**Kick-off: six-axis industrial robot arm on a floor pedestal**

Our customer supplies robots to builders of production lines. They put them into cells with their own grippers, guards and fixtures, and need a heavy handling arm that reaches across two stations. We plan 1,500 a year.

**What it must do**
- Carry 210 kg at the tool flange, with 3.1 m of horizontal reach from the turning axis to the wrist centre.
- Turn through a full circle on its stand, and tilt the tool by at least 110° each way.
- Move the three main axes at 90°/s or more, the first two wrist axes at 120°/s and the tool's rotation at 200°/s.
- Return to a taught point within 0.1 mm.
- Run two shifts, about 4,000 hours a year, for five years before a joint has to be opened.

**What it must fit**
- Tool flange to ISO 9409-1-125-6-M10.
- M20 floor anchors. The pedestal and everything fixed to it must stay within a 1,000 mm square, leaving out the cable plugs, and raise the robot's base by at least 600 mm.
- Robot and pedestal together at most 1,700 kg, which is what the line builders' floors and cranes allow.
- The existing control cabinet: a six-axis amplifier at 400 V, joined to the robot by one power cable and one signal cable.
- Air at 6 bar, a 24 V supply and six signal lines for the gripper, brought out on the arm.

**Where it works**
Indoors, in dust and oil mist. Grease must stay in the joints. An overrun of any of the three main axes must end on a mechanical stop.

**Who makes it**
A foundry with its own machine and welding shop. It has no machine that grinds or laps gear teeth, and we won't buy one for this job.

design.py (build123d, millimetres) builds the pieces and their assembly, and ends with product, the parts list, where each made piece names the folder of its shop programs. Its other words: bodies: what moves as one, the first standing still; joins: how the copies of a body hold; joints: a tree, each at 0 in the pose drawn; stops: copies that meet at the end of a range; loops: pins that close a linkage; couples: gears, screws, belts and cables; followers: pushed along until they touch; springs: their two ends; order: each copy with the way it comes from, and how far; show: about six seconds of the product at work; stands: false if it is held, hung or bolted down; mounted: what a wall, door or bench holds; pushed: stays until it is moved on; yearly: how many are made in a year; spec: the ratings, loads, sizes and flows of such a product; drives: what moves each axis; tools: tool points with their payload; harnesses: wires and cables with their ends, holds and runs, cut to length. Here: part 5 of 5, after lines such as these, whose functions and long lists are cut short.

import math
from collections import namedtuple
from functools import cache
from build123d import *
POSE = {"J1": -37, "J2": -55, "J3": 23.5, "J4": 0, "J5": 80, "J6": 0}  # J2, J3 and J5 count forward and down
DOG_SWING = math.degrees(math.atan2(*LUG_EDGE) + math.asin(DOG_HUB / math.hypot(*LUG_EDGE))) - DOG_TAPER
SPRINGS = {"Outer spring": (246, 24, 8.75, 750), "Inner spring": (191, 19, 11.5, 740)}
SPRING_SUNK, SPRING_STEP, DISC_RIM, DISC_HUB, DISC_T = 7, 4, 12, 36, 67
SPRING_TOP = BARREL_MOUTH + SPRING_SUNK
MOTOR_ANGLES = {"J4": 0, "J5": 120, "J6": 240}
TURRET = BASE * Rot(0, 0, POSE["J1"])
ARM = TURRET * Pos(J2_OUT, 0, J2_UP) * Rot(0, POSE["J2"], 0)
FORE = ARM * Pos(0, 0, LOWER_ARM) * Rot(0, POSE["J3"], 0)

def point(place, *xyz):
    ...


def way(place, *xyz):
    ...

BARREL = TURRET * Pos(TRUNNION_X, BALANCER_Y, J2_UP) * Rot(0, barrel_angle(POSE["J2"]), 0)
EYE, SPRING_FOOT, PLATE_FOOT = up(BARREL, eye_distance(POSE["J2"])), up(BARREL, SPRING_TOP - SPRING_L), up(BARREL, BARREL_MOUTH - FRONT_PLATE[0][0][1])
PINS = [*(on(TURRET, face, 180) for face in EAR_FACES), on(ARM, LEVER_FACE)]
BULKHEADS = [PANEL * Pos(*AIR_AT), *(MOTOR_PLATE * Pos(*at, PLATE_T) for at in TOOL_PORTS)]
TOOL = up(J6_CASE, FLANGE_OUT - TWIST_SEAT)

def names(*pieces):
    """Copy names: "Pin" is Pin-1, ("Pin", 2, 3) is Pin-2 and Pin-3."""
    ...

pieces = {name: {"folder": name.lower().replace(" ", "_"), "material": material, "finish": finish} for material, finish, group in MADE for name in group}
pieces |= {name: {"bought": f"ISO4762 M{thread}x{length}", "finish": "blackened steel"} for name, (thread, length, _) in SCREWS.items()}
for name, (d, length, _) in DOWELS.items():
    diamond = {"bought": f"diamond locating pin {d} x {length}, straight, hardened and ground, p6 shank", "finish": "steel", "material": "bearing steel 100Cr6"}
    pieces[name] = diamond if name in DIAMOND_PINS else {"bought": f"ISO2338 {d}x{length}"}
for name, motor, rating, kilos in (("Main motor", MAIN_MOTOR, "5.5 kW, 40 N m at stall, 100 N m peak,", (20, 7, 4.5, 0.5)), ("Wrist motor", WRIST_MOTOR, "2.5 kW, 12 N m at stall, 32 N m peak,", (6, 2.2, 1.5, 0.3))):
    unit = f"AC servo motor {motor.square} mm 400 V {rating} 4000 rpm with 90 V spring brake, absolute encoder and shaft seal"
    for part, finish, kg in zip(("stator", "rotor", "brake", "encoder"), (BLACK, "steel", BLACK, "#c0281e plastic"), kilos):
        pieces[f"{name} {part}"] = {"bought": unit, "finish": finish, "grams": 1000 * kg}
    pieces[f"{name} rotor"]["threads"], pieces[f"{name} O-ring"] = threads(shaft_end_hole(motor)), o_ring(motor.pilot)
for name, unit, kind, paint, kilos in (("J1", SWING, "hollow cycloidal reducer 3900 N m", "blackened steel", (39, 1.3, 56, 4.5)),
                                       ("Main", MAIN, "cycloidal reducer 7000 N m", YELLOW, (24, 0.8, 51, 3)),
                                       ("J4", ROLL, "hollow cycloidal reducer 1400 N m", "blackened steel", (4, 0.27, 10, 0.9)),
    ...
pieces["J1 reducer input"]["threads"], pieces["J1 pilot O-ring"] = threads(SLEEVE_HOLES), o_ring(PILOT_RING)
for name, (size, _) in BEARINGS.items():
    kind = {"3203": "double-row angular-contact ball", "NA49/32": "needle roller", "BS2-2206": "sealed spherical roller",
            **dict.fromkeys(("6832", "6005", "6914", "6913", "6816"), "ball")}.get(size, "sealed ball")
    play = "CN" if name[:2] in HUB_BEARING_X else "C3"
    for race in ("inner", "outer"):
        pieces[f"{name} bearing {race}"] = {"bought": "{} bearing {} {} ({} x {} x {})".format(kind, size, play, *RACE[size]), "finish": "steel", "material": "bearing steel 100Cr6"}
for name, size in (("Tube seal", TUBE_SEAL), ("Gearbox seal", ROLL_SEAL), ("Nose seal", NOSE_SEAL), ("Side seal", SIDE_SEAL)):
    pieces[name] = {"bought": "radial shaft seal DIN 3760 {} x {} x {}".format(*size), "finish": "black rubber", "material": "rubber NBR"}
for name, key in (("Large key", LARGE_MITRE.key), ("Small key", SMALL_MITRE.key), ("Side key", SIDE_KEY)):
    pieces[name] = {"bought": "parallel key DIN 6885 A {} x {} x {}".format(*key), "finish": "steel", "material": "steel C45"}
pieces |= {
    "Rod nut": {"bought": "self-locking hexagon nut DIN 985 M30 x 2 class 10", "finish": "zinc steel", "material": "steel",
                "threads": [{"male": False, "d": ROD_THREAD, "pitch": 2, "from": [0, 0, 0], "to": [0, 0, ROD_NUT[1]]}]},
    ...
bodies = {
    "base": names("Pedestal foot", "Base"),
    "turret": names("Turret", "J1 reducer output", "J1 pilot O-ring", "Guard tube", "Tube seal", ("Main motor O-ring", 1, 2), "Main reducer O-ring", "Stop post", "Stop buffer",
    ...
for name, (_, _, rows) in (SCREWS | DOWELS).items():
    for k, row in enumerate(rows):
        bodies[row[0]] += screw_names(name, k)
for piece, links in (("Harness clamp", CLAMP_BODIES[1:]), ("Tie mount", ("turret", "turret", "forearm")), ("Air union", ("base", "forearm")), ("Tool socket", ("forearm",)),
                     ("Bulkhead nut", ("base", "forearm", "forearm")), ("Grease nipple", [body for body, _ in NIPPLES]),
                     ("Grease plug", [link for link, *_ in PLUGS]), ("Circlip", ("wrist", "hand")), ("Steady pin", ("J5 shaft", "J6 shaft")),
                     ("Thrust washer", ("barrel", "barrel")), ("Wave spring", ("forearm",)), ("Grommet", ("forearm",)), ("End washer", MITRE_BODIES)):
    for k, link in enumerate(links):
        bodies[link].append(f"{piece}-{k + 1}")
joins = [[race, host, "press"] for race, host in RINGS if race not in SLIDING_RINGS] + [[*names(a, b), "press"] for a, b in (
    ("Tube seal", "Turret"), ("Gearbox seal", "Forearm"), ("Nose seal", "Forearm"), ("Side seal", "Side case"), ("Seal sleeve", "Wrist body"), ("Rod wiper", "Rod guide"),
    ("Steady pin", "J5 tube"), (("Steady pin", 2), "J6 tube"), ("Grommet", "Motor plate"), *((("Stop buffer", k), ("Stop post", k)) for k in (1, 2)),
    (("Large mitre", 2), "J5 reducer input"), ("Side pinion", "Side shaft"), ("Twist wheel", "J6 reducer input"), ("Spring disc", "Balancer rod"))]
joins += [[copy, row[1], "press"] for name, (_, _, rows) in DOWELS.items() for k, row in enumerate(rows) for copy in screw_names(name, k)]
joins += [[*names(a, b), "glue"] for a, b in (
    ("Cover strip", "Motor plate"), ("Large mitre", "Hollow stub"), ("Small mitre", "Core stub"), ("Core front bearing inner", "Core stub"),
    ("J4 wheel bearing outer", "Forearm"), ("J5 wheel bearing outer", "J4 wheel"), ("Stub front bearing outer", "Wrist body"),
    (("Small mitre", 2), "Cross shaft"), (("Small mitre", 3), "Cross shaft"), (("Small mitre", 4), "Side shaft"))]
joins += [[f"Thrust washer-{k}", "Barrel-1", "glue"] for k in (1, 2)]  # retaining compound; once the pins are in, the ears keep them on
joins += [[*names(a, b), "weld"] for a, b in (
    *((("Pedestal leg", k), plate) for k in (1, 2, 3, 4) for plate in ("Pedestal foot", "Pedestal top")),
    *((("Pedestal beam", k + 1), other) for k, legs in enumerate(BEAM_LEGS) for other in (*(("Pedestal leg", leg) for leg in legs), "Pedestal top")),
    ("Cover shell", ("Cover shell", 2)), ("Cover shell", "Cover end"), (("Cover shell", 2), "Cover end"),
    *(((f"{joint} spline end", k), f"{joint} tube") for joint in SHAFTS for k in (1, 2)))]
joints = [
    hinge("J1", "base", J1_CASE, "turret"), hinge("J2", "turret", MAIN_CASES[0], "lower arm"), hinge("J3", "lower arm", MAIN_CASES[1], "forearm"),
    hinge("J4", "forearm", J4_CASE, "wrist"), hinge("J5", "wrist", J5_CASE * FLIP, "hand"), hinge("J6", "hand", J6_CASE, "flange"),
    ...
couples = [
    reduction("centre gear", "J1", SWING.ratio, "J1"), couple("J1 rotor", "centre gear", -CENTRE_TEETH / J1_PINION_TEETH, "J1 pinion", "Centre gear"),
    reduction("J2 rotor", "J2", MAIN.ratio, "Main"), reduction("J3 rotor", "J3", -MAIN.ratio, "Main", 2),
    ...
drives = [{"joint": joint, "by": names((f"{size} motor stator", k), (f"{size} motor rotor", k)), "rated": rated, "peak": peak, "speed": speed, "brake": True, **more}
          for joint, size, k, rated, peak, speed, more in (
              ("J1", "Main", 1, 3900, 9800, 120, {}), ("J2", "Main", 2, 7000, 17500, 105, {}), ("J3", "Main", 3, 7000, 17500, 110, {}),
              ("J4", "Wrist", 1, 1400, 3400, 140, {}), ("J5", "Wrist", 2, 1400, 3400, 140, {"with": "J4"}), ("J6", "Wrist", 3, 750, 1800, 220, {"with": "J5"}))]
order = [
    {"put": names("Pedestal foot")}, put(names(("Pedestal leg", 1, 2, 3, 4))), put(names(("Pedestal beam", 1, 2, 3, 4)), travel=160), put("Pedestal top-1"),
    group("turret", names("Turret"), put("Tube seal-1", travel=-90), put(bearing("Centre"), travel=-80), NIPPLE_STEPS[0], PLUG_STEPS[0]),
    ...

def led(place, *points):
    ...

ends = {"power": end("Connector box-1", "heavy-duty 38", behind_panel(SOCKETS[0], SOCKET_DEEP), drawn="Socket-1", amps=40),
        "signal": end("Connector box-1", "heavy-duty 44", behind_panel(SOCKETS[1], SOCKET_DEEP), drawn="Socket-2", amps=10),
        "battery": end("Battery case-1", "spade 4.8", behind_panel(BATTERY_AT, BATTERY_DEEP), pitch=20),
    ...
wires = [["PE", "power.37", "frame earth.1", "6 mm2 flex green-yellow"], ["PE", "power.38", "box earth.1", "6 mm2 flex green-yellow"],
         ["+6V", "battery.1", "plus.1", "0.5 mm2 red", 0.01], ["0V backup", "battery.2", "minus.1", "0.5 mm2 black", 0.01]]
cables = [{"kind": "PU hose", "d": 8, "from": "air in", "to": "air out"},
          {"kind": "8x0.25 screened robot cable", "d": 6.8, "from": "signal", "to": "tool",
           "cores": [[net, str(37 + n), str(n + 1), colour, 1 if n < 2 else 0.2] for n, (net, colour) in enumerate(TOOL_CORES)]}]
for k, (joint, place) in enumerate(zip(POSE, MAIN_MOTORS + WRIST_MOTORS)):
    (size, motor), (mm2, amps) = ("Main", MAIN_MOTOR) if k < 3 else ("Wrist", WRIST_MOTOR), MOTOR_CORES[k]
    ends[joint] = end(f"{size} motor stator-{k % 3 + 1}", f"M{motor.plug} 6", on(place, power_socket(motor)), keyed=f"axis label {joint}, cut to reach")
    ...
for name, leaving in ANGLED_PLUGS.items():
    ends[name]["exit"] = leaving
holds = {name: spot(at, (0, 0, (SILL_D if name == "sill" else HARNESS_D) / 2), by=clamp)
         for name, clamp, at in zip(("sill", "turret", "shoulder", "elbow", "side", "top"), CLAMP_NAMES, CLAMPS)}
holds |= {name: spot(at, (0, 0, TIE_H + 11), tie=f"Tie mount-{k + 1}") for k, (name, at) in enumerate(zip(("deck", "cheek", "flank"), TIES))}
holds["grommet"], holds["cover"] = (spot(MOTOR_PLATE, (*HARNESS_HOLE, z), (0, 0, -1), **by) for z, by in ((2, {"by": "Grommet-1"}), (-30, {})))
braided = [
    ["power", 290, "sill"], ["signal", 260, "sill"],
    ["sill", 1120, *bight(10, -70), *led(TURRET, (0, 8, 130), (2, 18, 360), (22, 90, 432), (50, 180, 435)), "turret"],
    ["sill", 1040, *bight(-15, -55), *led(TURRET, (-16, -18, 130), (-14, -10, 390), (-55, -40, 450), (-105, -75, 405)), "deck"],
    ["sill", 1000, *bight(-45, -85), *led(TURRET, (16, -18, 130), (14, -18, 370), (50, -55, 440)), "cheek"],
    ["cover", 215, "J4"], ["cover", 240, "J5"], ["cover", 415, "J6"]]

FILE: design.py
runs = [{"via": via, "cover": "braid"} for via in braided] + [
    {"via": ["turret", 640, *led(TURRET, (230, 305, 455), (305, 335, 570), (270, 330, 700)), "shoulder",
             720, *led(ARM, (120, 242, 375), (128, 228, 500), (135, 242, 625)), "elbow",
             1000, *led(ARM, (200, 370, 1010), (330, 340, 1130), (350, 200, 1210)), "side", 312, "top"], "cover": "grey conduit 38"},
    *({"via": via, "cover": "sleeve"} for via in (["deck", 250, "J1"], ["cheek", 300, "J2"], ["top", 335, *led(FORE, (-150, -20, 378), (-145, -125, 345)), "flank", 225, "J3"])),
    {"via": ["top", 130, "grommet", 32, "cover"], "cover": "grey braid"},
    ["air in", 280, "sill"], ["battery", 95, "plus", 42, "minus", 125, "signal"], ["box earth", 125, "power"], ["frame earth", 260, "power"],
    ["deck", 410, "J1 encoder"], ["cheek", 495, "J2 encoder"], ["flank", 390, "J3 encoder"],
    ["cover", 215, "J4 encoder"], ["cover", 225, "J5 encoder"], ["cover", 480, "J6 encoder"], ["cover", 265, "tool"], ["cover", 190, "air out"]]
for name in ("tool", "air out", *(joint + plug for joint in ("J3", *MOTOR_ANGLES) for plug in ("", " encoder"))):
    ends[name]["after"] = "Tie mount-3"  # the arm's branch waits on the turret until the arm is built
# The harness is laid untwisted with J1 at zero and greased in the guard tube; its ends in the base are long enough to be connected with the box held off
harnesses = [{"name": "Arm", "after": "Earth washer-2", "ends": ends, "holds": holds, "runs": runs, "wires": wires, "cables": cables}]

ROBOT_KG, PEDESTAL_KG, PAYLOAD_KG = 1120, 265, 210

product = {
    "name": "Six-axis handling robot, 210 kg, on a pedestal", "yearly": 1500,
    "pieces": pieces, "bodies": bodies, "joins": joins, "joints": joints, "couples": couples, "drives": drives,
    "followers": [{"joint": "dog", "between": names("Stop dog", "Turret"), "pushed": True}],
    "stops": [{"joint": "dog", "at": at, "between": names("Stop dog", "Base")} for at in (0, 2 * DOG_SWING)],
    "loops": [{"between": ["rod", "lower arm"], "at": point(EYE), "axis": way(PINS[2])}],
    "springs": [{"copy": f"{name}-1", "from": ["rod", point(SPRING_FOOT, 0, 0, step)], "to": ["barrel", point(BARREL, 0, 0, SPRING_TOP + step)]}
                for name, step in zip(SPRINGS, (0, SPRING_STEP))],
    "tools": [{"on": "Tool flange-1", "at": point(TOOL), "payload_kg": PAYLOAD_KG}],
    "order": order, "harnesses": harnesses,
    "show": [{"move": dict(zip(POSE, angles)), "seconds": seconds} for angles, seconds in (
        ((30, 80, -20, 0, -18, 0), 1.5), ((30, 50, -30, 0, 20, 90), 0.9), ((-70, 55, -45, 90, -130, 200), 1.5), ((-100, 85, -35, 0, -8, 0), 1.3), ((0, 0, 0, 0, 0, 0), 1.5))],
    "stands": False, "mounted": names("Pedestal foot"),
    "spec": {"grams": 1000 * (ROBOT_KG + PEDESTAL_KG), "mates": [["Tool flange-1", "PCD 125"]], "volts": 400,
             "flows": [{"of": "air", "bar": 6, "in": point(BULKHEADS[0], 0, 0, 15), "out": point(BULKHEADS[1], 0, 0, 15)}],
             "loads": [{"on": "Tool flange-1", "newtons": 9.81 * PAYLOAD_KG, "way": [0, 0, -1], "at": point(TOOL)}]},
}
